A firm that rents out filming equipment needs a small first-person-view camera drone with guarded propellers (a cinewhoop). Its customers fly close to people, furniture and walls, often as beginners. Units hit things every day and must go out again the next morning, so staff repair the usual damage on site. Customers practise without the action camera, and then want to stay in the light weight class.

The firm already owns the packs, goggles and radios. The packs are four-cell, 14.8 V, 850 mAh, about 62 × 30 × 26 mm and 92 g, with an XT30 socket. Video is analog at 5.8 GHz and control is at 2.4 GHz. Settings are changed over USB-C without opening the craft. Flying is indoors or in dry weather, with dust.

This is a middle-priced product, built at 3,000 a year. The maker is a small drone firm with its own assembly and electronics benches. It can call on the usual suppliers for castings, printed parts, machining, circuit boards, sheet metal, mouldings, rubber, springs, cut sheet and catalogue hardware.

| Need | Target or limit |
|---|---|
| Propellers | 2.5 inch class, ringed against sideways contact |
| Payload | 73 g action camera on the standard three-prong mount, M5 screw |
| Take-off mass with pack, no action camera | under 250 g |
| Length and width, without aerials and battery lead | 180 × 180 mm at most |
| Height, without pack, strap, aerials and lead | 50 mm at most |
| Thrust | twice the take-off weight with action camera |
| Hover with action camera, a fifth of the charge left | 4 minutes at least |
| Pilot's camera | tilts from level to 25° up or more |
| Fall | 1 m onto a wooden floor, flies on |
| Propeller and guard replacement | one hand tool, no soldering |

**Design reasoning**

**1. What the craft must lift and survive**

The craft may weigh 250 g with its pack. The design comes to 146 g dry and 238 g with the pack, so 311 g (3.05 N) with the action camera.

The fall sets the structure. Stopping from 1 m within 5 mm means about 1000 / 5 = 200 times gravity. A 12 g motor with its propeller then pulls on its arm with 24 N, against less than 2 N in flight.

**2. Propellers under the frame**

Four 63 mm propellers have 0.0125 m² of disc. With the camera aboard, air passes them at √(3.05 / (2 × 1.225 × 0.0125)) = 10 m/s and speeds up below.

Motors on top would put the arms in that fast wake. I hang them under one plate, so the arms stand in the slower inflow. The guard also hangs below, and the top stays free for the pack.

The motor axes form a 79.2 mm square, which leaves 2.2 mm between neighbouring duct lips of 77 mm. Spreading the motors to the 180 mm limit would lengthen each arm by about 17 mm and add no lift.

**3. One plate carries everything**

The upper plate is 2.5 mm phenolic laminate. Carbon laminate is about four times as strong, but it conducts, and twelve motor leads run close under this plate. A chafed lead must not become a short.

Each arm has two struts, so a blow is shared. The inner strut is 8.6 mm wide at its root, with a section modulus of 8.6 × 2.5² / 6 = 9 mm³. Half the crash load at 31 mm gives 12 × 31 / 9 = 41 MPa, against roughly 100 MPa for the laminate.

A 1.5 mm cross of the same laminate closes the bottom and carries the video transmitter. Both plates are routed from sheet, which needs no tooling at this volume.

**4. A guard that may flex**

Four separate rings would each need their own mounts and would twist when hit. One polypropylene moulding ties the ducts together with inward-curved bridges, and a mould pays at 3,000 a year. It is drafted 1° and opens in one direction.

The bore is 67.2 mm, so the blade tips clear it by at least 2.1 mm. A gap near 0.6 mm would give more thrust, but would leave a soft ring little room to flex.

Seven M2 × 12 aluminium pillars join guard and plate. They stand outside the duct lips.

**5. Motors and the torque they need**

- **Need:** ideal hover power with the camera is 3.05 N × 10 m/s = 30.5 W, or 7.6 W a rotor. The estimated draw in that hover is 125 W, so at about 70% motor efficiency each shaft gets 22 W. At an estimated 27,000 rpm that is 22 W / 2,830 rad/s = 7.8 mN m.
- **Worst rotor:** the camera sits 41.5 mm ahead of the middle, and the pack can sit about 14 mm behind it. The front rotors then lift about 0.87 N each. Twice that takes about 7.8 × 1.74 / 0.76 = 18 mN m.
- **Supply:** a 3,600 rpm/V motor gives 2.65 mN m per ampere, so 16 mN m at its rated 6 A and 20 at its 7.5 A peak. The front motors thus reach twice the weight only in bursts.

The motor is an outrunner with a 15 × 4 mm stator and twelve magnets. Two 1.5 × 4 × 2 bearings sit 6.7 mm apart between centres. Thrust presses the shaft's shoulder on the lower inner ring; a shim and an E-clip carry the rotor when it hangs.

Base and bell cap are turned from 6061 aluminium and then milled. The stator sheets are stamped, since 240,000 a year pay for a die. The shaft is headed, hardened and ground, and the flux ring is turned from steel tube.

**6. Soft ends: nose and tail**

The nose is moulded in TPU, so it bends in a crash and passes less of the blow to camera and plate. It holds the action camera's prongs, the pilot's camera and the USB-C socket, which is reached from outside to change settings. The pilot's camera is clamped between the cheeks by two screws, and its bay stops it at 0° and 30°.

The TPU tail holder grips the video aerial. It also clips round both battery leads, so a tug on the plug reaches the frame before the solder.

**7. Boards, leads and aerials**

A single board would be lighter. Two boards on a 20 × 20 mm pattern let the workshop replace a burnt speed controller alone. Silicone grommets carry them.

- The motor leads run under the inner struts, each set fixed by a bead of flexible glue away from bell and blades. They are soldered flat under the speed controller.
- The battery pair passes the tail and runs forward between the ducts. A 220 µF polymer capacitor damps the rail at plug-in.
- A 1.5 A fuse protects the thin wires to the flight controller.
- The 2.4 GHz dipole sits behind the guard's rear bridge, about 30 mm below the free part of the video whip. Its receiver uses ExpressLRS; the firm must confirm that its radios do too.
- The transmitter's loom and coax lie in loops, so they can be plugged with the lower plate held 30 mm below the guard.

**8. Making**

- Routed: both plates.
- Injection moulded: guard, nose, tail holder. Pressed in rubber: battery pad.
- Turned: motor base, bell cap, flux ring. Stamped: laminations. Headed: shaft.
- Etched and populated: both boards.
- Bought: propellers, magnets, bearings, the pilot's camera, radio modules, aerials, strap, pillars, M2 screws.

**9. Assembly**

1. Build bells and stators, join them into motors, and screw these under the padded upper plate.
2. Bolt on the nose; fit its M5 nut, USB socket and camera.
3. Fit the stack screws and strap. Add the speed controller with its battery leads, solder the motor leads and glue them down.
4. Add the receiver and flight controller, and plug in the looms.
5. Slide on the tail with the leads clipped in. Fit pillars, video aerial and cable tie.
6. Screw on the guard, push in the dipole, then plug in and screw on the lower plate with its transmitter.
7. Check the senses of rotation, then fit the propellers.

**10. Check against the brief**

| Target | Verdict |
|---|---|
| 2.5 inch, ringed | Met: 63 mm, with the tips inside the guard's height. The ducts are open above and below, so fingers can still enter there; whether flying near people calls for grilles is to be agreed with the firm. |
| 73 g camera, three-prong mount | Met for the fit; crash strength of the prongs to be tested |
| Under 250 g | Met by calculation: 146 + 92 = 238 g. Only 12 g is spare, so the first craft must be weighed before release. With the action camera it is 311 g. |
| 180 × 180 mm | Met: 156 wide, 159 long over the tail's mast |
| 50 mm high | Met: 44.7 mm at the prongs |
| Twice the weight in thrust | To be tested, and in bursts only; the front motors would need about 18 of their 20 mN m peak, and the pack about 125 × 2^1.5 / 14.8 = 24 A. After a burst a 15 A limit would leave about 1.5 times the weight; if the firm needs more for longer, the motors and the plug must grow, and so must the XT30 sockets on its packs. |
| 4 minutes' hover | To be tested. An estimated 84 W at 238 g becomes 84 × (311/238)^1.5 = 125 W; 12.6 Wh × 0.8 / 125 W = 4.8 minutes. |
| Tilt of 25° | Met: 0 to 30° |
| 1 m fall | To be tested; watch the arms and, with the action camera aboard, the 6 mm prongs of the plate's front fork |
| One tool, no soldering | Met: M2 screws with one hexagon key; for the guard, the transmitter's loom and coax are unplugged and the dipole is pulled from its lug by hand |
| Dust | Not shown: a dust plug and shielded bearings help, but motors and boards lie open; to be tested in dust |
| Middle price | Not costed; suppliers' prices are needed first |

Trade-offs, some still open:
- A motor change means cutting glue and soldering three leads, so it is bench work. Staff should repair the usual damage on site, and that can include a bent motor, so this stays open: the leads need connectors.
- The battery plug is rated 15 A, with 30 A peaks. Four motors at 6 A draw 24 A, and at 7.5 A they use up the whole peak, so full throttle is for bursts. The flight controller reads the total current from the speed controller, and must be set to cut the throttle back to 15 A after each burst; that limit isn't in the model yet. It would still lift about (15 × 14.8 / 125)^(2/3) = 1.5 times the weight with the action camera. The safe length of a burst has to be tested on the plug before release.
- There is no main switch or main fuse; unplugging the pack is the only hard cut. The firm has yet to say if that suits beginners.
- The speed controller's corners overhang the duct inlets. They stay just outside the blades' circle, get cooling air, and cost some thrust.

design.py (build123d, millimetres) builds the pieces and their assembly, and ends with product, the parts list, where each made piece names the folder of its shop programs. Its other words: bodies: what moves as one, the first standing still; joins: how the copies of a body hold; joints: a tree, each at 0 in the pose drawn; holds_by: the pair that keeps a setting, or hand, or load; flexible: thin and springy; stops: copies that meet at the end of a range; cables: drawn only; order: each copy with the way it comes from, and how far; show: about six seconds of the product at work; beside: lies by the product; in_place: wound, tied or threaded where it sits; yearly: how many are made in a year; spec: the ratings, loads, sizes and flows of such a product; drives: what moves each axis; tools: tool points with their payload; balances: it walks, flies, swims or balances; tolerances: datums, sizes and fits that matter, by piece. Part 1 of 2:

FILE: design.py
"""The nose points to -y; the craft's left is +x."""
from functools import cache
from math import asin, atan2, cos, dist, radians, sin, sqrt, tan

from build123d import *


# ---- Layout and levels
ARM = 39.6  # motor axes from the middle, along x and y
HEAD_D, HEAD_H, M2, M2_PITCH, M2_CLEAR = 3.5, 1.2, 2.0, 0.4, 2.2
NUT_AF, NUT_H = 4.0, 1.6
LOWER_T = 1.5
GUARD_H, PILLAR_H, PILLAR_D, PLATE_T = 8.8, 12.0, 3.5, 2.5
Z_GUARD = HEAD_H + LOWER_T
Z_RIM = Z_GUARD + GUARD_H
Z_UNDER = Z_RIM + PILLAR_H
Z_TOP = Z_UNDER + PLATE_T
CORE_R, FORK_X, FORK_Y, TAIL_Y = 27.0, 9.6, -68.8, 57.0
CORE_PILLARS = [(CORE_R, 0), (-CORE_R, 0), (0, CORE_R), (0, -CORE_R)]
END_PILLARS = [(FORK_X, FORK_Y), (-FORK_X, FORK_Y), (0, TAIL_Y)]
# name: place, sense seen from above (1 is anticlockwise), angle of a blade
ROTORS = {"front left": ((ARM, -ARM), -1, 37), "front right": ((-ARM, -ARM), 1, 25),
          "rear left": ((ARM, ARM), 1, 27), "rear right": ((-ARM, ARM), -1, 10)}
MOTORS = [place for place, _, _ in ROTORS.values()]

# ---- Plates
MOUNT_R, LOBE_R, RELIEF_D = 4.5, 2.7, 4.2  # motor face: 4 x M2 on a 9 circle
TIP_R, REAR_EDGE = 2.9, 69.0
STACK = 20.0  # 20 x 20 flight stack pattern
WHOOP_R = 18.0  # 25.5 x 25.5 whoop board pattern, turned 45 degrees
STRAP_X, STRAP_SLOT = 13.0, (2.2, 12.0)
TIE_SLOT_W, TIE_SLOTS = 1.8, [(7.5, -19.5, 11.0), (7.5, 19.5, 11.0), (10.5, 51.0, 16.0)]  # x, y, length
NOSE_SCREWS = [(side * 9.8, y) for side in (1, -1) for y in (-45.5, -37.5)]
VTX_SCREWS = [(WHOOP_R, 0), (-WHOOP_R, 0), (0, -WHOOP_R)]
ARM_WINDOW = [(13.8, 20.2, 1.2), (24.7, 37.8, 5.0), (15.8, 52.3, 2.4)]  # corners as x, y, radius
VENT_WINDOW = [(0, 4.5, 1.2), (3.6, 9.0, 1.2), (-3.6, 9.0, 1.2)]

# ---- Guard
BORE_R, WALL_R, LIP_R, LIP_LAND = 33.6, 35.5, 38.5, (7.7, 8.3)
DRAFT = 1.0
BRIDGE_T, SIDE_BRIDGE_R, END_BRIDGE_R = 2.0, 30.0, 200.0
WEB_T, BOSS_R, POCKET_R = 1.8, 2.7, 0.8
SINK_D, SINK_H = 3.7, 3.0  # counterbores of the three end screws
DIPOLE_L, DIPOLE_Y, STEM_D, STEM_H = 62.0, 75.0, 3.0, 5.0  # the receiver's half-wave T aerial lies behind the rear bridge, sheltered by the lips
LUG_R, LUG_Z, LUG_SLIT, LUG_BORE = 2.8, (3.0, 8.0), 1.4, 2.8  # the slit lug that grips its stem

# ---- Motor 1504; heights run from the mounting face toward the propeller
FOOT_H, FOOT_R, NECK_D, TUBE_D, TUBE_END, TUBE_BORE = 2.3, 1.9, 6.5, 5.46, 9.0, 3.2
BEARING_D, BEARING_W, SHAFT_D, SHIM_T = 4.0, 2.0, 1.5, 0.3  # bearing 681X; the shim is picked to leave 0.05 of end play
SEAT_D, JOURNAL_D = BEARING_D + 0.02, SHAFT_D - 0.01  # outer rings are bonded; the shaft slides through the inner ones
STATOR_D, STATOR_BORE, STATOR_AT, LAMINATION_T, LAMINATIONS = 15.0, 5.5, 4.5, 0.2, 20
TEETH, TOOTH_W, YOKE_R, SHOE_R, SLOT_GAP = 9, 1.5, 3.65, 6.85, 1.3
PEGS, PEG_R, PEG_D, PEG_H, COAT_T = 3, 5.2, 0.6, 0.08, 0.12  # the sheets' interlocks and the slot insulation
STACK_H = LAMINATIONS * LAMINATION_T
BELL_D, BELL_BORE, BELL_RIM, BELL_SEAM, BELL_END = 18.4, 16.9, 4.2, 11.0, 12.5
MAGNETS, MAGNET_T, MAGNET_H, MAGNET_ARC, AIR_GAP = 12, 0.73, 4.5, 23.6, 0.2
MAGNET_AT = STATOR_AT + (STACK_H - MAGNET_H) / 2
CAP_HUB_D, CAP_H, CAP_WEB, SPIGOT_D, SPIGOT_BORE = 8.4, 2.5, 1.2, BELL_BORE + 0.03, 15.6
CAP_AT = BELL_END - CAP_H
POCKET_ARC, COMB_H, COMB_ROOT = 24.0, 0.8, MAGNET_AT + MAGNET_H - CAP_AT  # the cap's comb spaces and seats the magnets
SPOKES, VENT_R, VENT_W, VENT_ARC = 3, 5.95, 2.5, 62.0
SHOULDER_D, COLLAR_D, COLLAR_BORE, SHAFT_FROM, SHAFT_TO = 2.5, 2.02, 2.0, -1.0, 16.5
RING_CHAMFER, CAP_CHAMFER, LEAD_IN = 0.15, 0.4, 0.2
CLIP_T, GROOVE_D, GROOVE_W = 0.3, 1.25, 0.35  # E-clip DIN 6799 1.2; its rolled groove is 0.05 shallower
KV, CELLS, RATED_A, PEAK_A = 3600, 4, 6.0, 7.5
VOLTS, FULL_VOLTS = CELLS * 3.7, CELLS * 4.2

# ---- Propeller: T-mount, 1.5 shaft and 2 x M2 at 5
PROP_D, BLADES, HUB_D, HUB_H, PROP_SCREW_R = 63.0, 6, 9.6, 4.5, 2.5
PROP_BORE = JOURNAL_D - 0.01  # a push fit, which centres it
BLADE_EDGE, CAMBER = 0.25, 0.04
AEROFOIL = [(0, 0), (0.04, 0.45), (0.13, 0.82), (0.32, 1), (0.65, 0.68), (1, 0)]  # share of the chord from the leading edge, share of the swell
# radius, leading edge y and z, trailing edge y and z, thickness; the root flares into the hub
BLADE = [(4.0, 1.95, 3.8, -1.95, 0.7, 2.6), (5.5, 2.25, 3.85, -2.2, 0.65, 1.9), (8.0, 2.9, 3.95, -2.7, 0.55, 1.45), (14.0, 4.5, 4.0, -3.6, 0.5, 1.1),
         (20.0, 5.2, 4.0, -4.1, 0.55, 0.9), (26.0, 4.9, 3.85, -4.3, 0.85, 0.75), (32.0, 2.8, 3.5, -4.8, 1.2, 0.6)]

# ---- Nose; heights from the top of the upper plate
PRONG_Y, PRONG_Z, PRONG_R, PRONG_T, PRONG_GAP, PRONG_HALF, PRONG_HOLE = -41.5, 11.2, 7.5, 3.0, 3.2, 7.9, 5.2  # GoPro mount, M5
SLOPE, NOSE_FRONT, CHEEK_HALF, CREASE_Y = 35.0, -66.5, 9.6, -57.0
FLANGE_T, FLANGE_HALF, FLANGE_Y = 2.0, 12.3, (-56.0, -32.5)
HOOD_FRONT, HOOD_ROOT, HOOD_HALF, HOOD_H, ARCH_HALF, ARCH_H = -67.6, -59.0, 6.6, 9.2, 5.0, (7.8, 6.6)  # the arch falls from front to back
CHEEK_TOE, SHOULDER_HALF, SHOULDER_TOE = 1.4, 8.4, (-65.2, 5.0)
M5, M5_NUT_AF, M5_NUT_H, M5_NUT_SEAT, M5_NUT_GRIP = 5.0, 8.0, 2.5, 2.2, 0.1  # the thumb screw's ISO 4035 nut, captive in the right prong
SLEEVE_R, SLEEVE_H = 3.0, 9.0
CAMERA_W, CAMERA_Y, CAMERA_Z, CAMERA_TILT, MOST_TILT = 14.0, -61.0, -5.7, 15.0, 30.0  # 14 mm nano camera
TILT_RANGE = [-CAMERA_TILT, MOST_TILT - CAMERA_TILT]  # the case meets the bay's front wall at both ends
CAMERA_BODY, LENS_D, LENS_OUT = (-2.5, 5.0), 9.4, 8.8  # the case's front and back from the pivot
BAY_Y, BAY_H = (-64.8, -49.5), 2.4
USB_AT, USB_PROUD, USB_SHELL, USB_DEEP = 13.0, 0.8, (8.9, 3.2), 7.0  # USB-C receptacle, down the slope from the prongs' crown; a 12.35 x 6.5 plug seats
USB_MOUTH, USB_BOARD, USB_BOARD_DOWN = (8.34, 2.56), (10.4, 1.0), 1.5
USB_BARB, USB_GRIP, USB_WAY = (0.8, 2.0), 0.1, (6.6, 3.5)  # barbs on its board, the pocket's squeeze a side, the way for its lead
DUST_CAP, DUST_GRIP = (9.7, 4.2, 1.3), 0.05

# ---- Tail holder, pad, strap
MAST_TILT, MAST_TOP, MAST_HALF, MAST_T, MAST_L = 35.0, (78.0, 10.5), 4.6, 8.4, 16.0
AERIAL_X, AERIAL_D, AERIAL_GRIP, AERIAL_SLIT = -3.2, 1.5, 1.3, 1.0
VIDEO_WHIP = 47.0
TAB_R, TAB_H, TAB_FLOOR = 3.8, 3.3, 1.5
SPACER_D = 3.0  # a steel sleeve in the tab takes the screw's clamp
NOTCH_HALF, NOTCH_PLAY, HEEL_HALF, HEEL_Y, HEEL_H = 7.4, 0.1, 10.0, (66.0, 76.0), 2.4
LIP_T, TONGUE_Y, HOLLOW_AT, HOLLOW_D, HOLLOW_TOP = 1.8, 59.2, (0.6, 72.4), 3.8, 4.0  # the heel's lips under the plate and its cored hole
NOTCH_Y, NOTCH_R = 61.0, 1.5
LEAD_D, EYE_D, EYE_MOUTH, EYE_X, EYE_Y = 2.2, 2.0, 1.6, 5.1, 63.6  # battery leads, and the open eyes that they clip into
PAD_T, RIB_H, RIB_W, RIB_PITCH = 1.8, 0.4, 0.8, 1.5
STRAP_W, STRAP_T, BUCKLE_WIRE, BUCKLE_BARS = 10.0, 1.4, 1.4, [(13.6, 11.5), (6.4, 18.2)]

# ---- Electrics
BOARD_T, GROMMET_H, GROMMET_D, GROMMET_HOLE = 1.6, 6.0, 4.4, 3.0
Z_ESC = Z_UNDER - NUT_H - (GROMMET_H + BOARD_T) / 2
Z_FC = Z_ESC - GROMMET_H
ESC_HALF, ESC_TAB, FC_HALF, BOARD_R = (21.0, 16.0), (9.5, 23.0), 16.0, 2.5
PHASE_X, PHASE_Y, PHASE_HOLE, PHASE_D = 19.6, (2.0, 6.0, 10.0), 1.1, 1.0
PHASE_PITCH, PHASE_DROP = 1.05, 1.4  # a motor's leads side by side, under the plate
BEAD_AT, BEAD_W, BEAD_H = (11.5, 15.0), 5.5, 2.5  # the glue that fixes them to the inner strut, from the motor's axis
BUNDLE_AT, BUNDLE_D = (-4.5, 31.5, 16.3), 4.6  # the receiver's loom and the video coax are tied to the black battery lead
CABLE_TIE_W, CABLE_TIE_T, CABLE_TIE_HEAD = 2.5, 1.0, (5.0, 4.7, 3.6)
POWER_X, POWER_Y, POWER_HOLE = 6.4, 19.6, 2.0
CAN_D, CAN_H, CAN_PITCH, CAN_HOLE = 6.3, 11.0, 2.5, 0.8
VTX_T, VTX_SOCKET, VTX_COAX = 1.0, (6.0, 4.0), (-4.0, 8.0)
RECEIVER, RECEIVER_Y = (11.0, 18.0, 3.2), 42.0
XT30, XT30_PITCH, XT30_CUP, XT30_GRIP = (10.2, 5.2, 10.5), 5.0, 2.0, 2.2
PACK, PACK_SAG, PACK_WINDOW, XH_PITCH = (30.0, 26.0, 62.0), 4.0, (22.0, 19.0), 2.5

UP = (Align.CENTER, Align.CENTER, Align.MIN)
DOWN = (Align.CENTER, Align.CENTER, Align.MAX)
STACK_SCREWS = [(x * STACK / 2, y * STACK / 2) for x in (1, -1) for y in (1, -1)]


def polar(r, angle):
    return r * cos(radians(angle)), r * sin(radians(angle))


def belt(corners):
    """The face inside a belt laid anticlockwise round circles (x, y, r); a negative r is an inside corner."""
    runs = []
    for (x0, y0, r0), (x1, y1, r1) in zip(corners, corners[1:] + corners[:1]):
        way = atan2(y1 - y0, x1 - x0) + asin((r0 - r1) / dist((x0, y0), (x1, y1)))
        out = Vector(sin(way), -cos(way))
        runs.append((Vector(x0, y0) + out * r0, Vector(x1, y1) + out * r1))
    edges = []
    for (a, b), (c, _) in zip(runs, runs[1:] + runs[:1]):
        edges.append(Edge.make_line(a, b))
        if (c - b).length > 1e-6:
            edges.append(Edge.make_tangent_arc(b, b - a, c))
    return Face(Wire(edges))


def both_sides(half):
    """The corners of a symmetric outline from those of its +x half, front to rear."""
    return half + [(-x, y, r) for x, y, r in reversed(half) if x]


def quadrants(corners, signs=((1, 1), (-1, 1), (1, -1), (-1, -1))):
    """An outline and its mirror images."""
    return [belt([(sx * x, sy * y, r) for x, y, r in corners][::sx * sy]) for sx, sy in signs]


def turned(profile):
    """The (r, z) face that a round piece is revolved from."""
    return Face(Wire.make_polygon([(r, 0, z) for r, z in profile]))


# ---------------------------------------------------------------- frame
def make_upper_plate():
    arm = [(21.5, 10.8, -2.0), (ARM - 2.2, ARM - 10.6, -3.5), (ARM, ARM - MOUNT_R, LOBE_R), (ARM + 5.4, ARM - 5.4, -2.0),
           (ARM + MOUNT_R, ARM, LOBE_R), (ARM + 5.4, ARM + 5.4, -2.0), (ARM, ARM + MOUNT_R, LOBE_R), (ARM - 2.0, ARM + 12.0, -4.5)]
    fork = [(NOTCH_HALF - 1.5, BAY_Y[1] - 0.5, -1.5), (NOTCH_HALF - 1.5, BAY_Y[0] + 1, -1.5), (FORK_X, FORK_Y, TIP_R)]
    rear = [(12.0, REAR_EDGE - 3, 3.0), (NOTCH_HALF + 1, REAR_EDGE - 1, 1.0), (NOTCH_HALF - NOTCH_R, NOTCH_Y + NOTCH_R, -NOTCH_R)]
    half = fork + [(x, -y, r) for x, y, r in reversed(arm)] + [(CORE_R, 0, TIP_R)] + arm + rear
    with BuildPart() as plate:
        with BuildSketch():
            add(belt(both_sides(half)))
            add(quadrants(ARM_WINDOW) + quadrants(VENT_WINDOW, ((1, 1), (1, -1))), mode=Mode.SUBTRACT)
            with Locations((STRAP_X, 0), (-STRAP_X, 0)):
                SlotOverall(STRAP_SLOT[1], STRAP_SLOT[0], rotation=90, mode=Mode.SUBTRACT)
            for x, y, length in TIE_SLOTS:
                with Locations((x, y), (-x, y)):
                    SlotOverall(length, TIE_SLOT_W, rotation=90, mode=Mode.SUBTRACT)
            with Locations((0, RECEIVER_Y + 8.5)):
                SlotOverall(7, 3, mode=Mode.SUBTRACT)
        extrude(amount=PLATE_T)
        with Locations(*MOTORS):
            Hole(RELIEF_D / 2)
            with PolarLocations(MOUNT_R, 4):
                Hole(M2_CLEAR / 2)
        with Locations(*CORE_PILLARS, *END_PILLARS, *STACK_SCREWS, *NOSE_SCREWS, (0, WHOOP_R), (0, -WHOOP_R)):
            Hole(M2_CLEAR / 2)
    return plate.part


def make_lower_plate():
    corners = []
    for (x, y), angle in zip([(CORE_R, 0), (0, CORE_R), (-CORE_R, 0), (0, -CORE_R)], range(45, 360, 90)):
        corners += [(x, y, 3.6), (*polar(ARM * sqrt(2), angle), -WALL_R - 1)]
    with BuildPart() as plate:
        with BuildSketch():
            add(belt(corners))
            add(quadrants([(3.2, 3.2, 1.5), (11.0, 3.2, 1.5), (3.2, 11.0, 1.5)]), mode=Mode.SUBTRACT)  # cooling air for the transmitter
        extrude(amount=LOWER_T)
        with Locations(*CORE_PILLARS, *VTX_SCREWS):
            Hole(M2_CLEAR / 2)
    return plate.part


def bridge_centre(radius):
    """How far from the middle the centre lies of a hollow arc that runs into two rings."""
    return ARM + sqrt((WALL_R - 0.15 + radius) ** 2 - ARM ** 2)


def guard_plan(inset):
    """The room between the four rings and the four bridges, whose faces are set in by inset."""
    side, end = bridge_centre(SIDE_BRIDGE_R), bridge_centre(END_BRIDGE_R)
    side_share, end_share = (WALL_R / (WALL_R + r) for r in (SIDE_BRIDGE_R, END_BRIDGE_R))
    a, b = (ARM + (side - ARM) * side_share, ARM * (1 - side_share)), (ARM * (1 - end_share), ARM + (end - ARM) * end_share)
    with BuildSketch() as plan:
        Polygon(a, (ARM, ARM), b, (-b[0], b[1]), (-ARM, ARM), (-a[0], a[1]), (-a[0], -a[1]), (-ARM, -ARM),
                (-b[0], -b[1]), (b[0], -b[1]), (ARM, -ARM), (a[0], -a[1]), align=None)
        with Locations((side, 0), (-side, 0)):
            Circle(SIDE_BRIDGE_R + inset, mode=Mode.SUBTRACT)
        with Locations((0, end), (0, -end)):
            Circle(END_BRIDGE_R + inset, mode=Mode.SUBTRACT)
    return plan.sketch


def drafted(face, angle, level):
    """A prism of the guard's height that has the face's size at level, and narrows upward by angle."""
    with BuildPart() as prism:
        extrude(face, amount=GUARD_H, dir=(0, 0, 1))
        draft(prism.faces().filter_by(Plane.XY, reverse=True), Plane.XY.offset(level), angle)
    return prism.part


def duct_profile():
    """Half section of a duct's air way: a drafted throat under a bell mouth."""
    throat = Vector(BORE_R + 0.08, 0, 4.6)
    mouth = Vector(LIP_R - 1.6, 0, GUARD_H)
    return Face(Wire([Edge.make_line((0, 0, 0), (BORE_R, 0, 0)), Edge.make_line((BORE_R, 0, 0), throat),
                      Edge.make_tangent_arc(throat, throat - Vector(BORE_R, 0, 0), mouth),
                      Edge.make_line(mouth, (0, 0, GUARD_H)), Edge.make_line((0, 0, GUARD_H), (0, 0, 0))]))


def lip_profile():
    """Half section of the flared lip round a duct."""
    root, edge = Vector(WALL_R - 0.4, 0, 3.6), Vector(LIP_R, 0, LIP_LAND[0])
    rest = [edge, (LIP_R, 0, LIP_LAND[1]), (LIP_R - 0.5, 0, GUARD_H), (BORE_R - 1, 0, GUARD_H), (BORE_R - 1, 0, root.Z), root]
    return Face(Wire([Edge.make_tangent_arc(root, Vector(0.3, 0, 1), edge), *Wire.make_polygon(rest, close=False).edges()]))


@cache
def make_guard():
    """Four flared ducts in one moulding, tied by hollow bridges, with seven screw bosses on webs and a lug for the receiver's aerial."""
    with BuildPart() as lug:
        with BuildSketch(Plane.XY.offset(LUG_Z[1])):
            with Locations((0, DIPOLE_Y)):
                Circle(LUG_R)
                Rectangle(LUG_R, DIPOLE_Y - bridge_centre(END_BRIDGE_R) + END_BRIDGE_R + BRIDGE_T / 2, align=(Align.CENTER, Align.MAX))
        extrude(amount=LUG_Z[0] - LUG_Z[1], taper=DRAFT)
        with Locations((0, DIPOLE_Y, LUG_Z[0])):
            Cylinder(LUG_BORE / 2, GUARD_H, align=UP, mode=Mode.SUBTRACT)
            Cone(STEM_D / 2 + 0.3, LUG_BORE / 2 - 0.1, 0.5, align=UP, mode=Mode.SUBTRACT)
            Box(LUG_SLIT, LUG_R, GUARD_H, align=(Align.CENTER, Align.MIN, Align.MIN), mode=Mode.SUBTRACT)
    with BuildSketch() as outline:
        add(guard_plan(0))
        with Locations(*MOTORS):
            Circle(WALL_R)
    with BuildSketch() as pockets:
        add(guard_plan(BRIDGE_T))
        with Locations(*MOTORS):
            Circle(WALL_R - 0.3, mode=Mode.SUBTRACT)
        with Locations(*CORE_PILLARS):
            Circle(BOSS_R, mode=Mode.SUBTRACT)
        with PolarLocations(CORE_R, 4):
            Rectangle(WEB_T, ARM, mode=Mode.SUBTRACT)
        with Locations(*END_PILLARS):
            Circle(BOSS_R + 0.3, mode=Mode.SUBTRACT)
        with Locations((0, TAIL_Y)):
            Rectangle(ARM, WEB_T, mode=Mode.SUBTRACT)
        for side in (1, -1):
            with Locations((side * FORK_X, FORK_Y)):
                Rectangle(WEB_T, 10, rotation=-side * 45, align=(Align.CENTER, Align.MIN), mode=Mode.SUBTRACT)
        fillet(pockets.vertices(), POCKET_R)
    with BuildPart() as guard:
        add(drafted(outline.face(), -DRAFT, GUARD_H))
        add([drafted(pocket, DRAFT, 0) for pocket in pockets.faces()], mode=Mode.SUBTRACT)
        for x, y in MOTORS:
            axis = Axis((x, y, 0), (0, 0, 1))
            revolve(lip_profile().moved(Pos(x, y)), axis)
            revolve(duct_profile().moved(Pos(x, y)), axis, mode=Mode.SUBTRACT)
        with Locations(*CORE_PILLARS, *END_PILLARS):
            Cone(M2_CLEAR / 2 + 0.1, M2_CLEAR / 2, GUARD_H, align=UP, mode=Mode.SUBTRACT)
        with Locations(*END_PILLARS):
            Cone(SINK_D / 2 + 0.05, SINK_D / 2, SINK_H, align=UP, mode=Mode.SUBTRACT)
        add(lug.part)
    return guard.part


# ---------------------------------------------------------------- nose and tail
CROWN = Vector(0, PRONG_Y - PRONG_R * sin(radians(SLOPE)), PRONG_Z + PRONG_R * cos(radians(SLOPE)))
DOWNHILL = Vector(0, -cos(radians(SLOPE)), -sin(radians(SLOPE)))
USB_FACE = Plane(CROWN + DOWNHILL * USB_AT, x_dir=(1, 0, 0), z_dir=(0, DOWNHILL.Z, -DOWNHILL.Y)).offset(USB_PROUD)
USB_BOARD_Y = 0.1 - (USB_SHELL[1] + USB_BOARD[1]) / 2
NUT_FACE = Plane((-PRONG_HALF, PRONG_Y, PRONG_Z), x_dir=(0, 0, 1), z_dir=(-1, 0, 0))
MAST_FACE = Plane((0, *MAST_TOP), x_dir=(1, 0, 0), z_dir=(0, sin(radians(MAST_TILT)), cos(radians(MAST_TILT))))


def on_slope(y):
    return y, CROWN.Z + (y - CROWN.Y) * tan(radians(SLOPE))


@cache
def nose_body():
    """The nose's outside: prong block, cheeks, flange, lens hood on its shoulders, and the sleeves and camera walls under the plate."""
    low, root = -PLATE_T - SLEEVE_H, on_slope(HOOD_ROOT)
    with BuildPart() as hood:
        for y, top, crown in ((HOOD_FRONT, HOOD_H, 3.4), (HOOD_ROOT + 0.5, root[1], 4.4)):
            with BuildSketch(Plane.XZ.offset(-y)):
                add(belt(both_sides([(HOOD_HALF, 0, 0), (HOOD_HALF - 1.6, top - 3.4, 1.2), (crown - 0.8, top - 1.6, 1.6)])))
        loft()
        fillet([e for e in hood.faces().sort_by(Axis.Y)[0].edges() if e.center().Z > 0.1], 0.6)
    with BuildPart() as flange:
        with BuildSketch():
            add(belt(both_sides([(CHEEK_HALF - 1.5, FLANGE_Y[0] + 1, 1.0), (FLANGE_HALF - 3, FLANGE_Y[0] + 7, 3.0), (FLANGE_HALF - 2, FLANGE_Y[1] - 2, 2.0)])))
        extrude(amount=FLANGE_T)
        fillet(flange.faces().sort_by(Axis.Z)[-1].edges(), 0.6)
    with BuildPart() as shoulders:
        with BuildSketch(Plane.YZ):
            Polygon((SHOULDER_TOE[0], 0), (HOOD_ROOT, 0), (HOOD_ROOT, root[1] - 0.6), SHOULDER_TOE, align=None)
        extrude(amount=SHOULDER_HALF, both=True)
        fillet([e for e in shoulders.edges() if e.center().Z > 0.1 and e.center().Y < HOOD_ROOT - 0.1], 0.6)
    with BuildPart() as nose:
        with BuildSketch(Plane.YZ):
            add(belt([(NOSE_FRONT, 0, 0), (PRONG_Y + PRONG_R - 1.5, 0, 0), (PRONG_Y, PRONG_Z, PRONG_R), (*root, 0), (NOSE_FRONT, CHEEK_TOE, 0)]))
        extrude(amount=CHEEK_HALF, both=True)
        for side in (1, -1):
            with BuildSketch(Plane.YZ.offset(side * PRONG_HALF)):
                Polygon((BAY_Y[1] + 1.5, 0), (0, 0), (0, 30), (CREASE_Y, 30), on_slope(CREASE_Y), align=None)
            extrude(amount=side * CHEEK_HALF, mode=Mode.SUBTRACT)
        crest = [e for e in nose.edges() if abs(e.center().X) > 1 and e.center().Z > 1 and e.length > 2]
        fillet([e for e in crest if (e.center().Y > CREASE_Y + 5) or (abs(e.center().X) > PRONG_HALF + 1 and e.center().Y < CREASE_Y)], 0.6)
        add([flange.part, hood.part, shoulders.part])
        with BuildSketch(Plane.XZ.offset(-HOOD_FRONT)):
            with Locations((0, low)):
                Rectangle(2 * HOOD_HALF, -low, align=(Align.CENTER, Align.MIN))
        extrude(amount=HOOD_FRONT - CAMERA_Y)
        with BuildSketch(Plane.XY.offset(low)):
            with Locations(*END_PILLARS[:2]):
                Circle(SLEEVE_R)
        extrude(amount=SLEEVE_H)
        with BuildSketch(Plane.YZ):
            add(belt([(FORK_Y + 1, low + 0.5, 0), (CAMERA_Y + 1, CAMERA_Z - 0.5, 3.4), (CAMERA_Y + 4.4, -PLATE_T, 0), (FORK_Y + 1, -PLATE_T, 0)]))
        extrude(amount=CHEEK_HALF, both=True)
    return nose.part


def nose_bay(reach=20):
    """The room for the camera, open downward, with the lens arch and the two pillar bores."""
    wall = CAMERA_Y + CAMERA_BODY[0] - 0.02  # the case meets it above the pivot when level, and below the knee at full tilt
    knee = CAMERA_Z - CAMERA_BODY[0] * tan(radians(MOST_TILT / 2))
    toe = wall - (knee + PLATE_T + SLEEVE_H) * tan(radians(MOST_TILT))
    with BuildPart() as bay:
        with BuildSketch(Plane.YZ):
            Polygon((toe, -reach), (BAY_Y[1], -reach), (BAY_Y[1], BAY_H), (wall, BAY_H), (wall, knee), (toe, -PLATE_T - SLEEVE_H), align=None)
        extrude(amount=CAMERA_W / 2, both=True)
        for y, crown in zip((FORK_Y - SLEEVE_R - 1, HOOD_FRONT, CAMERA_Y), (ARCH_H[0], *ARCH_H)):
            with BuildSketch(Plane.XZ.offset(-y)):
                add(belt(both_sides([(ARCH_HALF, -reach, 0), (ARCH_HALF - 4, crown - 4, 4.0)])))
        loft(ruled=True)
        with Locations(Plane.XY.offset(-PLATE_T)), Locations(*END_PILLARS[:2]):
            Cylinder(PILLAR_D / 2, reach - PLATE_T, align=DOWN)
    return bay.part


def nose_slots(reach=25):
    """The two gaps between the prongs and the four screw holes, open upward."""
    lip = CROWN + DOWNHILL * (PRONG_R + 1.3)
    floor = PRONG_Z - PRONG_R - 0.4
    foot = lip.Y + (lip.Z - floor) * tan(radians(SLOPE))
    with BuildPart() as slots:
        with BuildSketch(Plane.YZ.offset(PRONG_T / 2)):
            Polygon((foot, floor), (FLANGE_Y[1], floor), (FLANGE_Y[1], reach), (lip.Y, reach), (lip.Y, lip.Z), align=None)
        extrude(amount=PRONG_GAP)
        mirror(about=Plane.YZ)
        with Locations(*NOSE_SCREWS):
            Cylinder(M2_CLEAR / 2, reach, align=UP)
    return slots.part


def usb_pocket(reach=1):
    """The socket's pocket, square to the slope. It steps down to a way for the lead, which leaves the socket two shoulders."""
    (wide, high), floor = (size - 2 * USB_GRIP for size in USB_SHELL), USB_FACE.offset(-USB_DEEP)
    with BuildPart() as pocket:
        with BuildSketch(floor):
            SlotOverall(wide, high)
            Rectangle(wide, -USB_BOARD_Y, align=(Align.CENTER, Align.MAX))
            with Locations((0, USB_BOARD_Y)):
                Rectangle(*USB_BOARD)
        extrude(amount=USB_DEEP + reach)
        with BuildSketch(floor):
            with Locations((0, USB_BOARD_Y - USB_BOARD[1] / 2)):
                Rectangle(*USB_WAY, align=(Align.CENTER, Align.MIN))
        extrude(amount=-USB_DEEP)
        split(bisect_by=Plane.XY.offset(BAY_H))
    return pocket.part


def usb_barb_windows():
    """The ledges that the socket's barbs catch behind, open to the camera bay"""
    front, top, back = (USB_FACE.from_local_coords((0, USB_BOARD_Y + side * USB_BOARD[1] / 2, z - USB_DEEP))
                        for side, z in ((-1, USB_BARB[1] + 0.15), (1, USB_BARB[1] + 0.15), (1, 0)))
    with BuildPart() as windows:
        with BuildSketch(Plane.YZ.offset(USB_BOARD[0] / 2)):
            Polygon((front.Y, 0), (back.Y, 0), *((p.Y, p.Z) for p in (back, top, front)), align=None)
        extrude(amount=USB_BARB[0] + 0.1)
        mirror(about=Plane.YZ)
    return windows.part


@cache
def make_nose():
    with BuildPart() as nose:
        add(nose_body())
        for room in (nose_bay(), nose_slots(), usb_pocket(), usb_barb_windows()):
            add(room, mode=Mode.SUBTRACT)
        with Locations(Plane((PRONG_HALF, PRONG_Y, PRONG_Z), z_dir=(1, 0, 0))):
            CounterSinkHole(PRONG_HOLE / 2, PRONG_HOLE / 2 + 0.5, 2 * PRONG_HALF, 90)
        for deep, lead_in in ((-M5_NUT_SEAT, 0), (-2 * LEAD_IN, 0), (0, LEAD_IN)):
            with BuildSketch(NUT_FACE.offset(deep)):
                RegularPolygon(M5_NUT_AF / 2 - M5_NUT_GRIP + lead_in, 6, major_radius=False)
        loft(ruled=True, mode=Mode.SUBTRACT)
        for side in (1, -1):
            with Locations(Plane((side * CHEEK_HALF, CAMERA_Y, CAMERA_Z), z_dir=(side, 0, 0))):
                Cylinder(M2_CLEAR / 2, CHEEK_HALF, align=DOWN, mode=Mode.SUBTRACT)
                Cylinder(HEAD_D / 2 + 0.2, 1.0, align=DOWN, mode=Mode.SUBTRACT)
    return nose.part


def tail_seat(reach=10):
    """The bore of the screw's sleeve and the room for its head, open upward."""
    with BuildPart() as seat:
        with Locations((0, TAIL_Y)):
            Cylinder(SPACER_D / 2, TAB_FLOOR, align=UP)
        with Locations((0, TAIL_Y, TAB_FLOOR)):
            Cylinder(HEAD_D / 2 + 0.2, reach, align=UP)
    return seat.part


def tail_core(reach=10):
    """The hole that thins the heel, open downward."""
    with BuildPart() as core:
        with Locations((*HOLLOW_AT, HOLLOW_TOP)):
            Cone(HOLLOW_D / 2 + reach * tan(radians(DRAFT)), HOLLOW_D / 2, reach, align=DOWN)
    return core.part


@cache
def make_tail():
    """A screwed tab, a raked mast for the video aerial, and a heel that slides into the plate's rear notch, with lips over and under the plate."""
    under, flank = -PLATE_T - LIP_T, NOTCH_HALF - NOTCH_PLAY
    with BuildPart() as heel:
        with BuildSketch(Plane.YZ) as profile:
            Polygon((HEEL_Y[0], under), (HEEL_Y[1], under), (HEEL_Y[1], HEEL_H), (REAR_EDGE + 0.5, HEEL_H), (HEEL_Y[0] + 0.6, 1.2), (HEEL_Y[0], -PLATE_T), align=None)
            fillet(profile.vertices().group_by(Axis.X)[-1], 0.8)
            with Locations((REAR_EDGE + NOTCH_PLAY, 0)):
                Rectangle(HEEL_Y[1], PLATE_T, align=Align.MAX, mode=Mode.SUBTRACT)
        extrude(amount=HEEL_HALF, both=True)
        with BuildSketch(Plane.YZ):
            Polygon((TONGUE_Y, under), (REAR_EDGE, under), (REAR_EDGE, -PLATE_T), (TONGUE_Y + 0.6, -PLATE_T), (TONGUE_Y, -PLATE_T - 0.6), align=None)
        extrude(amount=TAB_R - 1.2, both=True)
        with BuildSketch():
            add(belt(both_sides([(flank - NOTCH_R, NOTCH_Y + NOTCH_PLAY + NOTCH_R, NOTCH_R), (flank, REAR_EDGE + 1, 0)])))
            for side in (1, -1):  # the notch's walls close the eyes once the heel is in
                with Locations(Location((side * EYE_X, EYE_Y), 90 - side * 90)):
                    Circle(EYE_D / 2, mode=Mode.SUBTRACT)
                    Rectangle(EYE_X, EYE_MOUTH, align=(Align.MIN, Align.CENTER), mode=Mode.SUBTRACT)
        extrude(amount=-PLATE_T)
    with BuildPart() as tail:
        with Locations(MAST_FACE):
            Box(2 * MAST_HALF, MAST_T, MAST_L, align=DOWN)
        fillet(tail.edges(), 0.8)
        with Locations((0, TAIL_Y)):
            Cylinder(TAB_R, TAB_H, align=UP)
        fillet(tail.edges(Select.LAST).filter_by(GeomType.CIRCLE).sort_by(Axis.Z)[-1], 0.8)
        with BuildSketch(Plane.YZ):
            Polygon((TAIL_Y, 0), (REAR_EDGE, 0), (REAR_EDGE + 3.6, TAB_H + 6), (EYE_Y + 0.5, TAB_H - 0.6), (TAIL_Y, TAB_H - 0.9), align=None)
        extrude(amount=TAB_R - 0.4, both=True)
        add(heel.part)
        split(bisect_by=Plane.XY.offset(under))
        add([tail_seat(), tail_core()], mode=Mode.SUBTRACT)
        with BuildSketch(MAST_FACE):  # a clip channel in the flank instead of a slanted bore
            with Locations((AERIAL_X, 0)):
                Circle(AERIAL_GRIP / 2)
                Rectangle(HEEL_HALF, AERIAL_SLIT, align=(Align.MAX, Align.CENTER))
        extrude(amount=-2 * MAST_L, mode=Mode.SUBTRACT)
    return tail.part


@cache
def make_battery_pad():
    """Anti-slip pad with diagonal ribs, notched round the screw heads."""
    half = [(0, -7.0, -1.0), (5.6, -11.5, 1.0), (8.6, -8.6, -1.0), (10.0, -5.6, 1.0), (10.0, 5.6, 1.0), (8.6, 8.6, -1.0), (8.6, 11.4, -1.0),
            (10.0, 14.4, 1.0), (10.0, 23.0, 1.0), (8.0, CORE_R, -1.0), (10.0, 31.0, 1.0), (10.0, 40.0, 1.0), (5.0, 40.0, 1.0), (0, 37.5, -1.0)]
    with BuildSketch() as plan:
        add(belt(both_sides(half)))
        add(belt([(0, 8.5, 0.8), (2.8, 11.0, 0.8), (0, 13.5, 0.8), (-2.8, 11.0, 0.8)]), mode=Mode.SUBTRACT)
        with Locations((0, CORE_R)):
            Circle(HEAD_D / 2 + 0.5, mode=Mode.SUBTRACT)
    with BuildPart() as pad:
        extrude(plan.sketch, amount=PAD_T + RIB_H)
        with BuildSketch(Plane((0, 14, PAD_T), x_dir=(1, 1, 0))):
            with GridLocations(RIB_PITCH, 0, 37, 1):
                Rectangle(RIB_PITCH - RIB_W, 80)
        extrude(amount=RIB_H, mode=Mode.SUBTRACT)
    return pad.part


# ---------------------------------------------------------------- motor and propeller
def foot_outline():
    """The base's four feet; the leads leave between two of them."""
    return belt([c for a in range(0, 360, 90) for c in ((*polar(MOUNT_R, a), FOOT_R), (*polar(6.6, a + 45), -2.2))])


def make_motor_base():
    """Four tapped feet and the bearing tube, with a shoulder for the stator."""
    seat, bore = SEAT_D / 2, TUBE_BORE / 2
    with BuildPart() as base:
        extrude(foot_outline(), amount=FOOT_H, dir=(0, 0, 1))
        Cylinder(NECK_D / 2, STATOR_AT, align=UP)
        Cylinder(TUBE_D / 2, TUBE_END, align=UP)
        chamfer(base.edges().sort_by(Axis.Z)[-1], LEAD_IN)
        revolve(turned([(0, 0), (seat + LEAD_IN, 0), (seat, LEAD_IN), (seat, SHIM_T + BEARING_W), (bore, SHIM_T + BEARING_W),
                        (bore, TUBE_END - BEARING_W), (seat, TUBE_END - BEARING_W), (seat, TUBE_END - LEAD_IN), (seat + LEAD_IN, TUBE_END), (0, TUBE_END)]),
                mode=Mode.SUBTRACT)
        with PolarLocations(MOUNT_R, 4):
            Hole(M2 / 2)
    return base.part


def stator_slot(reach=STATOR_D / 2 + 0.6):
    """The winding slot that opens along +x."""
    half = radians(180 / TEETH)
    flank = lambda r: (r * cos(half - asin(TOOTH_W / 2 / r)), r * sin(half - asin(TOOTH_W / 2 / r)))
    side = [flank(YOKE_R), flank(SHOE_R - 0.2), (SHOE_R + 0.1, SLOT_GAP / 2), (reach, SLOT_GAP / 2)]
    return [(x, -y) for x, y in side] + side[::-1]


def lamination_plan():
    with BuildSketch() as plan:
        Circle(STATOR_D / 2)
        Circle(STATOR_BORE / 2, mode=Mode.SUBTRACT)
        with PolarLocations(0, TEETH, 180 / TEETH):
            Polygon(*stator_slot(), align=None, mode=Mode.SUBTRACT)
    return plan.sketch


def make_lamination():
    """Three half-sheared pegs sit in the pits of the next sheet, and keep the teeth in line."""
    with BuildPart() as lamination:
        extrude(lamination_plan(), amount=LAMINATION_T, dir=(0, 0, 1))
        with PolarLocations(PEG_R, PEGS):
            Cylinder(PEG_D / 2, LAMINATION_T + PEG_H, align=UP)
            Cylinder(PEG_D / 2, PEG_H, align=UP, mode=Mode.SUBTRACT)
    return lamination.part


def make_stator_coat():
    """Epoxy over the slots and both end faces; rim, bore and seat stay bare. z = 0 is the first sheet."""
    with BuildPart() as coat:
        with BuildSketch(Plane.XY.offset(-COAT_T)):
            Circle(STATOR_D / 2 - COAT_T)
            Circle(NECK_D / 2 + COAT_T, mode=Mode.SUBTRACT)
            with PolarLocations(0, TEETH, 180 / TEETH):
                add(Face(Wire.make_polygon(stator_slot()).offset_2d(-COAT_T, kind=Kind.INTERSECTION)), mode=Mode.SUBTRACT)
        extrude(amount=STACK_H + 2 * COAT_T, dir=(0, 0, 1))
        extrude(lamination_plan(), amount=STACK_H, dir=(0, 0, 1), mode=Mode.SUBTRACT)
        with Locations((0, 0, STACK_H)), PolarLocations(PEG_R, PEGS):
            Cylinder(PEG_D / 2, PEG_H, align=UP, mode=Mode.SUBTRACT)
    return coat.part


def make_winding():
    """Nine coils and the ring of their crossovers; z = 0 is the middle of the stack."""
    with BuildPart() as coil:
        for r, width, height in ((YOKE_R + 0.2, 2.6, STACK_H + 1.6), (SHOE_R - 0.75, 4.0, STACK_H + 2.2)):
            with BuildSketch(Plane.YZ.offset(r)):
                RectangleRounded(width, height, width / 3)
        loft()
        Box(STATOR_D, TOOTH_W + 2 * COAT_T, STACK_H + 2 * COAT_T, mode=Mode.SUBTRACT)
    with BuildPart() as winding:
        with PolarLocations(0, TEETH):
            add(coil.part)
        with Locations((0, 0, -STACK_H / 2 - 0.65)):
            Torus(YOKE_R + 0.3, 0.45)
    return winding.part


def make_flux_ring():
    with BuildPart() as ring:
        Cylinder(BELL_D / 2, BELL_SEAM - BELL_RIM, align=UP)
        Hole(BELL_BORE / 2)
        chamfer(ring.edges().group_by(Axis.Z)[-1], RING_CHAMFER)
    return ring.part


def make_magnet():
    inner = STATOR_D / 2 + AIR_GAP
    with BuildPart() as magnet:
        revolve(turned([(inner, 0), (inner + MAGNET_T, 0), (inner + MAGNET_T, MAGNET_H), (inner, MAGNET_H)]), revolution_arc=MAGNET_ARC)
    return magnet.part


def make_bell_cap():
    """Three-spoke cap with a comb for the magnets; z = 0 is the inner face of its hub, the propeller sits on z = CAP_H."""
    seam, floor, tips = BELL_SEAM - CAP_AT, CAP_H - CAP_WEB, COMB_ROOT - COMB_H
    with BuildPart() as cap:
        revolve(turned([(COLLAR_BORE / 2, LEAD_IN), (COLLAR_BORE / 2 + LEAD_IN / 2, 0), (CAP_HUB_D / 2, 0), (CAP_HUB_D / 2, floor), (SPIGOT_BORE / 2, floor),
                        (SPIGOT_BORE / 2, tips), (SPIGOT_D / 2 - LEAD_IN, tips), (SPIGOT_D / 2, tips + LEAD_IN), (SPIGOT_D / 2, seam), (BELL_D / 2, seam),
                        (BELL_D / 2, CAP_H - CAP_CHAMFER), (BELL_D / 2 - CAP_CHAMFER, CAP_H), (COLLAR_BORE / 2, CAP_H)]))
        with BuildSketch(Plane.XY.offset(COMB_ROOT)):
            with PolarLocations(0, MAGNETS):
                Polygon(*(polar(r, side * POCKET_ARC / 2) for r, side in ((VENT_R, -1), (BELL_D / 2, -1), (BELL_D / 2, 1), (VENT_R, 1))), align=None)
        extrude(amount=-COMB_H, mode=Mode.SUBTRACT)
        with BuildSketch():
            with PolarLocations(0, SPOKES):
                SlotArc(Edge.make_circle(VENT_R, start_angle=-VENT_ARC / 2, end_angle=VENT_ARC / 2), VENT_W)
        extrude(amount=CAP_H, mode=Mode.SUBTRACT)
        with PolarLocations(PROP_SCREW_R, 2):
            Hole(M2 / 2)
    return cap.part


def shaft_profile(stock=0.0):
    """Journal, shoulder, the cap's seat and the propeller's spigot as (r, z), with stock for grinding. The shoulder lies between bearing and cap."""
    r, collar = JOURNAL_D / 2 + stock, COLLAR_D / 2 + stock
    return [(0, SHAFT_FROM), (r - 0.15, SHAFT_FROM), (r, SHAFT_FROM + 0.15), (r, TUBE_END), (SHOULDER_D / 2, TUBE_END), (SHOULDER_D / 2, CAP_AT),
            (collar, CAP_AT), (collar, BELL_END - 0.4), (r, BELL_END), (r, SHAFT_TO - 0.15), (r - 0.15, SHAFT_TO), (0, SHAFT_TO)]


def make_shaft():
    with BuildPart() as shaft:
        revolve(turned(shaft_profile()))
        revolve(turned([(GROOVE_D / 2, -GROOVE_W), (SHAFT_D, -GROOVE_W), (SHAFT_D, 0), (GROOVE_D / 2, 0)]), mode=Mode.SUBTRACT)
    return shaft.part


def make_ring(outer, bore, height):
    """A shim, a sleeve, a bearing's ring or a tapped pillar."""
    with BuildPart() as ring:
        Cylinder(outer / 2, height, align=UP)
        Hole(bore / 2)
    return ring.part


def make_clip():
    with BuildPart() as clip:
        with BuildSketch():
            Circle(1.45)
            Circle(GROOVE_D / 2, mode=Mode.SUBTRACT)
            Polygon((0, -0.48), (1.6, -0.7), (1.6, 0.7), (0, 0.48), align=None, mode=Mode.SUBTRACT)
        extrude(amount=CLIP_T)
    return clip.part


def camber_point(row, hand, share):
    """A point of a section's camber line, by its share of the chord from the leading edge."""
    r, lead_y, lead_z, trail_y, trail_z, _ = row
    arch = 4 * share * (1 - share) * CAMBER * (lead_y - trail_y)
    return Vector(r, hand * (lead_y + share * (trail_y - lead_y)), lead_z + share * (trail_z - lead_z) + arch)


def blade_section(row, hand):
    """A cambered aerofoil, thickest a third behind its nose."""
    back, face = ([camber_point(row, hand, share) + Vector(0, 0, side * (BLADE_EDGE + swell * (row[-1] - BLADE_EDGE)) / 2) for share, swell in AEROFOIL]
                  for side in (1, -1))
    steps = [sqrt(share) for share, _ in AEROFOIL]
    return Face(Wire([Edge.make_spline(back, parameters=steps), Edge.make_line(back[-1], face[-1]),
                      Edge.make_spline(face, parameters=steps), Edge.make_line(face[0], back[0])]))


@cache
def make_propeller(hand):
    """Six wide, square-tipped blades; hand 1 lifts when it turns anticlockwise, -1 is its mirror image."""
    with BuildPart() as blade:
        loft([blade_section(row, hand) for row in BLADE])
        Cylinder(PROP_D / 2, 3 * HUB_H, rotation=(0, 0, 180), mode=Mode.INTERSECT)
    with BuildPart() as propeller:
        Cone(HUB_D / 2, HUB_D / 2 - HUB_H * tan(radians(DRAFT)), HUB_H, rotation=(0, 0, 180 / BLADES), align=UP)
        with PolarLocations(0, BLADES):
            add(blade.part)
        with Locations((0, 0, HUB_H)):
            CounterSinkHole(PROP_BORE / 2, PROP_BORE / 2 + LEAD_IN, HUB_H, 90)
        with PolarLocations(PROP_SCREW_R, 2):
            Hole(M2_CLEAR / 2)
    return propeller.part


# ---------------------------------------------------------------- boards
PHASE_PADS = [(sx * PHASE_X, sy * y) for sx in (1, -1) for sy in (1, -1) for y in PHASE_Y]


def esc_outline():
    (x, y), (tab_x, tab_y), r = ESC_HALF, ESC_TAB, BOARD_R
    return belt(both_sides([(x - 2 * r, 2 * r - y, 2 * r), (x - 2 * r, y - 2 * r, 2 * r), (tab_x + 1, y + 1, -1.0), (tab_x - r, tab_y - r, r)]))


def fc_outline():
    r = 2 * BOARD_R
    return belt(both_sides([(FC_HALF - r, r - FC_HALF, r), (FC_HALF - r, FC_HALF - r, r)]))


def make_speed_controller():
    with BuildPart() as board:
        extrude(esc_outline(), amount=BOARD_T, dir=(0, 0, 1))
        for places, d in ((STACK_SCREWS, GROMMET_HOLE), (PHASE_PADS, PHASE_HOLE), ([(POWER_X, POWER_Y), (-POWER_X, POWER_Y)], POWER_HOLE),
                          ([(CAN_PITCH / 2, POWER_Y), (-CAN_PITCH / 2, POWER_Y)], CAN_HOLE)):
            with Locations(*places):
                Hole(d / 2)
    return board.part


def make_flight_controller():
    with BuildPart() as board:
        extrude(fc_outline(), amount=BOARD_T, dir=(0, 0, 1))
        with Locations(*STACK_SCREWS):
            Hole(GROMMET_HOLE / 2)
    return board.part


# ---------------------------------------------------------------- bought pieces
@cache
def make_screw(length):
    """M2 button head with a 1.3 hexagon socket; the shank points to -z."""
    with BuildPart() as screw:
        revolve(turned([(0, -length), (M2 / 2 - 0.2, -length), (M2 / 2, 0.2 - length), (M2 / 2, 0), (HEAD_D / 2, 0), (HEAD_D / 2, HEAD_H), (0, HEAD_H)]))
        fillet(screw.edges().sort_by(Axis.Z)[-1], 0.9)
        with BuildSketch(Plane.XY.offset(HEAD_H)):
            RegularPolygon(0.65, 6, major_radius=False)
        extrude(amount=-0.9, mode=Mode.SUBTRACT)
    return screw.part


def make_nut(thread=M2, flats=NUT_AF, height=NUT_H):
    with BuildPart() as nut:
        with BuildSketch():
            RegularPolygon(flats / 2, 6, major_radius=False)
            Circle(thread / 2, mode=Mode.SUBTRACT)
        extrude(amount=height)
    return nut.part


def make_grommet():
    """Silicone damper with a groove for the board; z = 0 is the board's underside"""
    out, flange, neck = (GROMMET_H - BOARD_T) / 2, GROMMET_D / 2, GROMMET_HOLE / 2
    with BuildPart() as grommet:
        revolve(turned([(M2 / 2, -out), (flange - 0.4, -out), (flange, -0.8), (flange, 0), (neck, 0), (neck, BOARD_T), (flange, BOARD_T),
                        (flange, BOARD_T + 0.8), (flange - 0.4, BOARD_T + out), (M2 / 2, BOARD_T + out)]))
    return grommet.part


def make_capacitor():
    """Radial can that hangs under the speed controller"""
    with BuildPart() as can:
        Cylinder(CAN_D / 2, CAN_H, align=DOWN)
        fillet(can.edges().filter_by(GeomType.CIRCLE), 0.5)
        with GridLocations(CAN_PITCH, 0, 2, 1):
            Cylinder(0.3, BOARD_T + 0.6, align=UP)
    return can.part

def make_glue_bead():
    """It hangs from z = 0, and three motor leads run through it along y"""
    with BuildPart() as bead:
        Box(BEAD_W, BEAD_AT[1] - BEAD_AT[0], BEAD_H, align=DOWN)
        fillet(bead.edges().filter_by(Axis.Y).group_by(Axis.Z)[0], 1.5)
        with BuildSketch(Plane.XZ):
            with Locations((0, -PHASE_DROP)):
                SlotCenterToCenter(2 * PHASE_PITCH, PHASE_D)
        extrude(amount=BEAD_W, both=True, mode=Mode.SUBTRACT)
    return bead.part


def make_cable_tie():
    """Closed round a bundle along y, with its tail cut flush"""
    r, outer = BUNDLE_D / 2, BUNDLE_D / 2 + CABLE_TIE_T
    with BuildPart() as tie:
        with Locations((-(r + outer) / 2, 0, -r)):
            Box(*CABLE_TIE_HEAD, align=DOWN)
        fillet(tie.edges().filter_by(Axis.Z), CABLE_TIE_T)
        with BuildSketch(Plane.XZ):
            for size, mode in ((outer, Mode.ADD), (r, Mode.SUBTRACT)):
                Circle(size, mode=mode)
                Rectangle(size, size, align=Align.MAX, mode=mode)
        extrude(amount=CABLE_TIE_W / 2, both=True)
    return tie.part


def make_camera():
    """The pivot is the x axis; the lens looks along -y."""
    front, back = CAMERA_BODY
    with BuildPart() as camera:
        with BuildSketch(Plane.XZ.offset(-back)):
            RectangleRounded(CAMERA_W, CAMERA_W, 1.5)
        extrude(amount=back - front)
        chamfer(camera.faces().sort_by(Axis.Y)[0].edges(), 0.5)
        barrel = [(0, -front), (4.0, -front), (4.0, LENS_OUT - 4), (LENS_D / 2, LENS_OUT - 3.4), (LENS_D / 2, LENS_OUT - 0.4),
                  (LENS_D / 2 - 0.4, LENS_OUT), (3.6, LENS_OUT), (3.2, LENS_OUT - 1), (0, LENS_OUT - 1)]
        revolve(turned(barrel).rotate(Axis.X, 90), Axis.Y)
        for side in (1, -1):
            with Locations(Plane((side * CAMERA_W / 2, 0, 0), z_dir=(side, 0, 0))):
                Cylinder(M2 / 2, 3.0, align=DOWN, mode=Mode.SUBTRACT)
    return camera.part


def make_lens():
    """The camera's front glass."""
    with BuildPart() as lens:
        with BuildSketch(Plane.XZ):
            with BuildLine():
                Polyline((0, 0.9), (0, 0), (3.1, 0), (3.1, 0.2))
                TangentArc((0, 0.9), (3.1, 0.2), tangent=(1, 0))
            make_face()
        revolve()
    return lens.part


def make_usb_socket():
    """The shell on its little barbed board; z = 0 is the mouth."""
    with BuildPart() as socket:
        with BuildSketch():
            SlotOverall(*USB_SHELL)
        extrude(amount=-USB_DEEP)
        with Locations((0, USB_BOARD_Y, -USB_BOARD_DOWN)):
            Box(*USB_BOARD, USB_DEEP - USB_BOARD_DOWN, align=DOWN)
        with BuildSketch(Plane.XZ.offset(-USB_BOARD_Y)):
            edge, (barb, length) = USB_BOARD[0] / 2, USB_BARB
            Polygon((-edge, -USB_DEEP), (edge, -USB_DEEP), (edge + barb, length - USB_DEEP), (-edge - barb, length - USB_DEEP), align=None)
        extrude(amount=USB_BOARD[1] / 2, both=True)
        with BuildSketch():
            SlotOverall(*USB_MOUTH)  # USB-C receptacle mouth and tongue
            Rectangle(6.7, 0.7, mode=Mode.SUBTRACT)
        extrude(amount=-6.2, mode=Mode.SUBTRACT)
    return socket.part


def make_dust_plug():
    """Its cap overhangs the socket's shell, with a nail's room under it."""
    with BuildPart() as plug:
        with BuildSketch():
            SlotOverall(*DUST_CAP[:2])
        extrude(amount=DUST_CAP[2])
        fillet(plug.faces().sort_by(Axis.Z)[-1].edges(), 0.7)
        with BuildSketch():
            SlotOverall(*(size + 2 * DUST_GRIP for size in USB_MOUTH))
            Rectangle(6.9, 0.9, mode=Mode.SUBTRACT)
        extrude(amount=-4.5)
    return plug.part


def make_transmitter():
    """Three-cornered board with its shield can, lead socket and aerial socket"""
    with BuildPart() as vtx:
        extrude(belt([(0, -WHOOP_R, 2.8), (WHOOP_R, 0, 2.8), (7.0, 8.0, 2.0), (-7.0, 8.0, 2.0), (-WHOOP_R, 0, 2.8)]), amount=VTX_T, dir=(0, 0, 1))
        with Locations(*VTX_SCREWS):
            Hole(M2_CLEAR / 2)
        with Locations((-2, -4, VTX_T)):
            Box(13, 10, 1.6, align=UP)
        with Locations((*VTX_SOCKET, VTX_T)):
            Box(4, 6, 2.9, align=(Align.MIN, Align.CENTER, Align.MIN))
        with Locations((*VTX_COAX, VTX_T)):
            Cylinder(1.2, 1.8, align=UP)
    return vtx.part


def make_receiver():
    """Sleeved board, taped under the plate"""
    with BuildPart() as receiver:
        Box(*RECEIVER, align=DOWN)
        fillet(receiver.edges().filter_by(Axis.Y), 0.8)
    return receiver.part


def make_video_aerial():
    """Sleeved whip; z = 0 is the top of the mast."""
    with BuildPart() as aerial:
        with Locations((0, 0, -MAST_L)):
            Cylinder(AERIAL_D / 2, MAST_L + VIDEO_WHIP, align=UP)
        fillet(aerial.edges().sort_by(Axis.Z)[-1], 0.3)
    return aerial.part


def make_receiver_aerial():
    """T dipole on its stem; z = 0 is the top of the arms"""
    with BuildPart() as aerial:
        with Locations((0, 0, -AERIAL_D - 0.3)):
            Cylinder(STEM_D / 2, STEM_H + AERIAL_D + 0.3, align=UP)
        chamfer(aerial.edges().sort_by(Axis.Z)[-1], 0.3)
        with Locations((0, 0, -AERIAL_D / 2)):
            Cylinder(AERIAL_D / 2, DIPOLE_L, rotation=(0, 90, 0))
    return aerial.part


def make_xt30(male):
    """XT30 plug or socket: two 2 mm contacts 5 apart, plus at the key's square end (+x) and minus at its round end; the solder cups point to -z."""
    w, t, h = XT30
    shroud = belt([(-w / 2 + 2.6, 0, 1.9), (w / 2 - 1.2, -1.4, 0.5), (w / 2 - 1.2, 1.4, 0.5)])
    with BuildPart() as plug:
        with BuildSketch():
            RectangleRounded(w, t, 0.8)
        extrude(amount=h if male else h - 6)
        extrude(shroud.moved(Pos(Z=h - 6)), amount=6, dir=(0, 0, 1), mode=Mode.SUBTRACT if male else Mode.ADD)
        with Locations((0, 0, XT30_GRIP)):  # grooves in the flanks and a sunk band on each face
            with Locations(Plane.XZ), GridLocations(w, 1.2, 2, 3):
                Box(0.6, 0.6, t, mode=Mode.SUBTRACT)
            with GridLocations(0, t, 1, 2):
                Box(w - 3, 0.4, 2.6, mode=Mode.SUBTRACT)
        with GridLocations(XT30_PITCH, 0, 2, 1):
            Cylinder(1.3, XT30_CUP, align=DOWN)
            with Locations((0, 0, h - 6)):
                Cylinder(1.0, 5 if male else 6, align=UP, mode=Mode.ADD if male else Mode.SUBTRACT)
    return plug.part


def make_balance_plug():
    """JST XH housing with a way for each cell and one more; the wires enter at z = 0."""
    with BuildPart() as plug:
        Box(CELLS * XH_PITCH + 3.3, 4.0, 7.5, align=UP)
        Box(CELLS * XH_PITCH + 4.8, 4.6, 0.8, align=UP)
        with Locations((0, 0, 7.5)), GridLocations(XH_PITCH, 0, CELLS + 1, 1):
            Box(1.4, 1.4, 5.0, align=DOWN, mode=Mode.SUBTRACT)
            Box(1.0, 2.0, 2.4, align=(Align.CENTER, Align.MAX, Align.MAX), mode=Mode.SUBTRACT)  # the contacts' windows
    return plug.part


def make_pack():
    """The shrink sleeve is drawn up round the leads at both sides, and leaves a window over the foot's pad."""
    wide, deep, high = PACK
    with BuildPart() as pack:
        with BuildSketch(Plane.YZ):
            add(belt(both_sides([(deep / 2 - 1.5, 1.5, 1.5), (deep / 2 - 5, high - 9.5, 5.0), (3.0, high - 3, 3.0)])))
        extrude(amount=wide / 2, both=True)
        fillet(pack.faces().filter_by(Axis.X).edges(), 1.2)
        with BuildSketch(Plane.XZ):
            with Locations((0, high)):
                Ellipse(wide / 2 - 4, PACK_SAG)
        extrude(amount=deep, both=True, mode=Mode.SUBTRACT)
        with BuildSketch():
            RectangleRounded(*PACK_WINDOW, 7.0)
        extrude(amount=0.3, mode=Mode.SUBTRACT)
    return pack.part


def band(points):
    """The section of a length of strap whose middle runs through points (x, z)."""
    middle = Edge.make_spline([Vector(*p) for p in points])
    stations = [k / 24 for k in range(25)]
    a, b = ([middle @ s + (middle % s).cross(Vector(0, 0, side * STRAP_T / 2)) for s in stations] for side in (1, -1))
    return Face(Wire([Edge.make_spline(a), Edge.make_line(a[-1], b[-1]), Edge.make_spline(b[::-1]), Edge.make_line(b[0], a[0])]))


def make_strap():
    """Threaded through both slots, sewn round one bar of the buckle and doubled back over the other; z = 0 is the plate's top."""
    (sewn_x, sewn_z), (turn_x, turn_z) = BUCKLE_BARS
    loop = [(-STRAP_X, 0), (-14.2, 2.6), (-20.5, 7.5), (-25.6, 13.5), (-25.2, 20.0), (-19.0, 24.4), (-9.0, 25.8), (0, 23.6), (turn_x - 1.0, turn_z + 1.0)]
    free_end = [(turn_x + 1.2, turn_z + 0.8), (5.0, 22.2), (0, 24.8), (-9.0, 27.0), (-19.0, 25.6), (-28.5, 22.4)]
    with BuildPart() as strap:
        with BuildSketch(Plane.XZ):
            with Locations((0, -PLATE_T - STRAP_T)):
                RectangleRounded(2 * STRAP_X + STRAP_T, 30, STRAP_T + 0.2, align=(Align.CENTER, Align.MIN))
            with Locations((0, -PLATE_T)):
                RectangleRounded(2 * STRAP_X - STRAP_T, 30, 0.2, align=(Align.CENTER, Align.MIN), mode=Mode.SUBTRACT)
            with Locations((0, 0.1)):
                Rectangle(40, 40, align=(Align.CENTER, Align.MIN), mode=Mode.SUBTRACT)
            add(belt([(STRAP_X + 0.2, 1.3, 1.4), (sewn_x, sewn_z, BUCKLE_WIRE / 2 + STRAP_T)]))
            add([band(loop), band(free_end)])
            with Locations((turn_x, turn_z)):
                Circle(BUCKLE_WIRE / 2 + STRAP_T)
            with Locations(*BUCKLE_BARS):
                Circle(BUCKLE_WIRE / 2, mode=Mode.SUBTRACT)
        extrude(amount=STRAP_W / 2, both=True)
    return strap.part


def make_buckle():
    """Rectangular wire ring, its bars along y."""
    with BuildPart() as buckle:
        with BuildSketch(mode=Mode.PRIVATE) as ring:
            RectangleRounded(dist(*BUCKLE_BARS), STRAP_W + 2.4, 1.0)
        path = ring.sketch.wire()
        with BuildSketch(Plane(path @ 0, z_dir=path % 0)):
            Circle(BUCKLE_WIRE / 2)
        sweep(path=path)
    return buckle.part


# ---------------------------------------------------------------- places
TOP = Location((0, 0, Z_TOP))
FLIP = Rotation(180, 0, 0)
STATORS = [Location((x, y, Z_UNDER)) * FLIP for x, y in MOTORS]
BELLS = [Location((x, y, Z_UNDER), angle) * FLIP for (x, y), _, angle in ROTORS.values()]
PROPS = [Location((x, y, Z_UNDER - BELL_END - HUB_H), angle) for (x, y), _, angle in ROTORS.values()]
HANDS = [hand for _, hand, _ in ROTORS.values()]
CAMERA = TOP * Location((0, CAMERA_Y, CAMERA_Z), (-CAMERA_TILT, 0, 0))
PLUG = Location((2.4, 72.0, 53.4), (0, -23, 0))
SEWN_BAR, TURN_BAR = (Vector(x, 0, z) for x, z in BUCKLE_BARS)
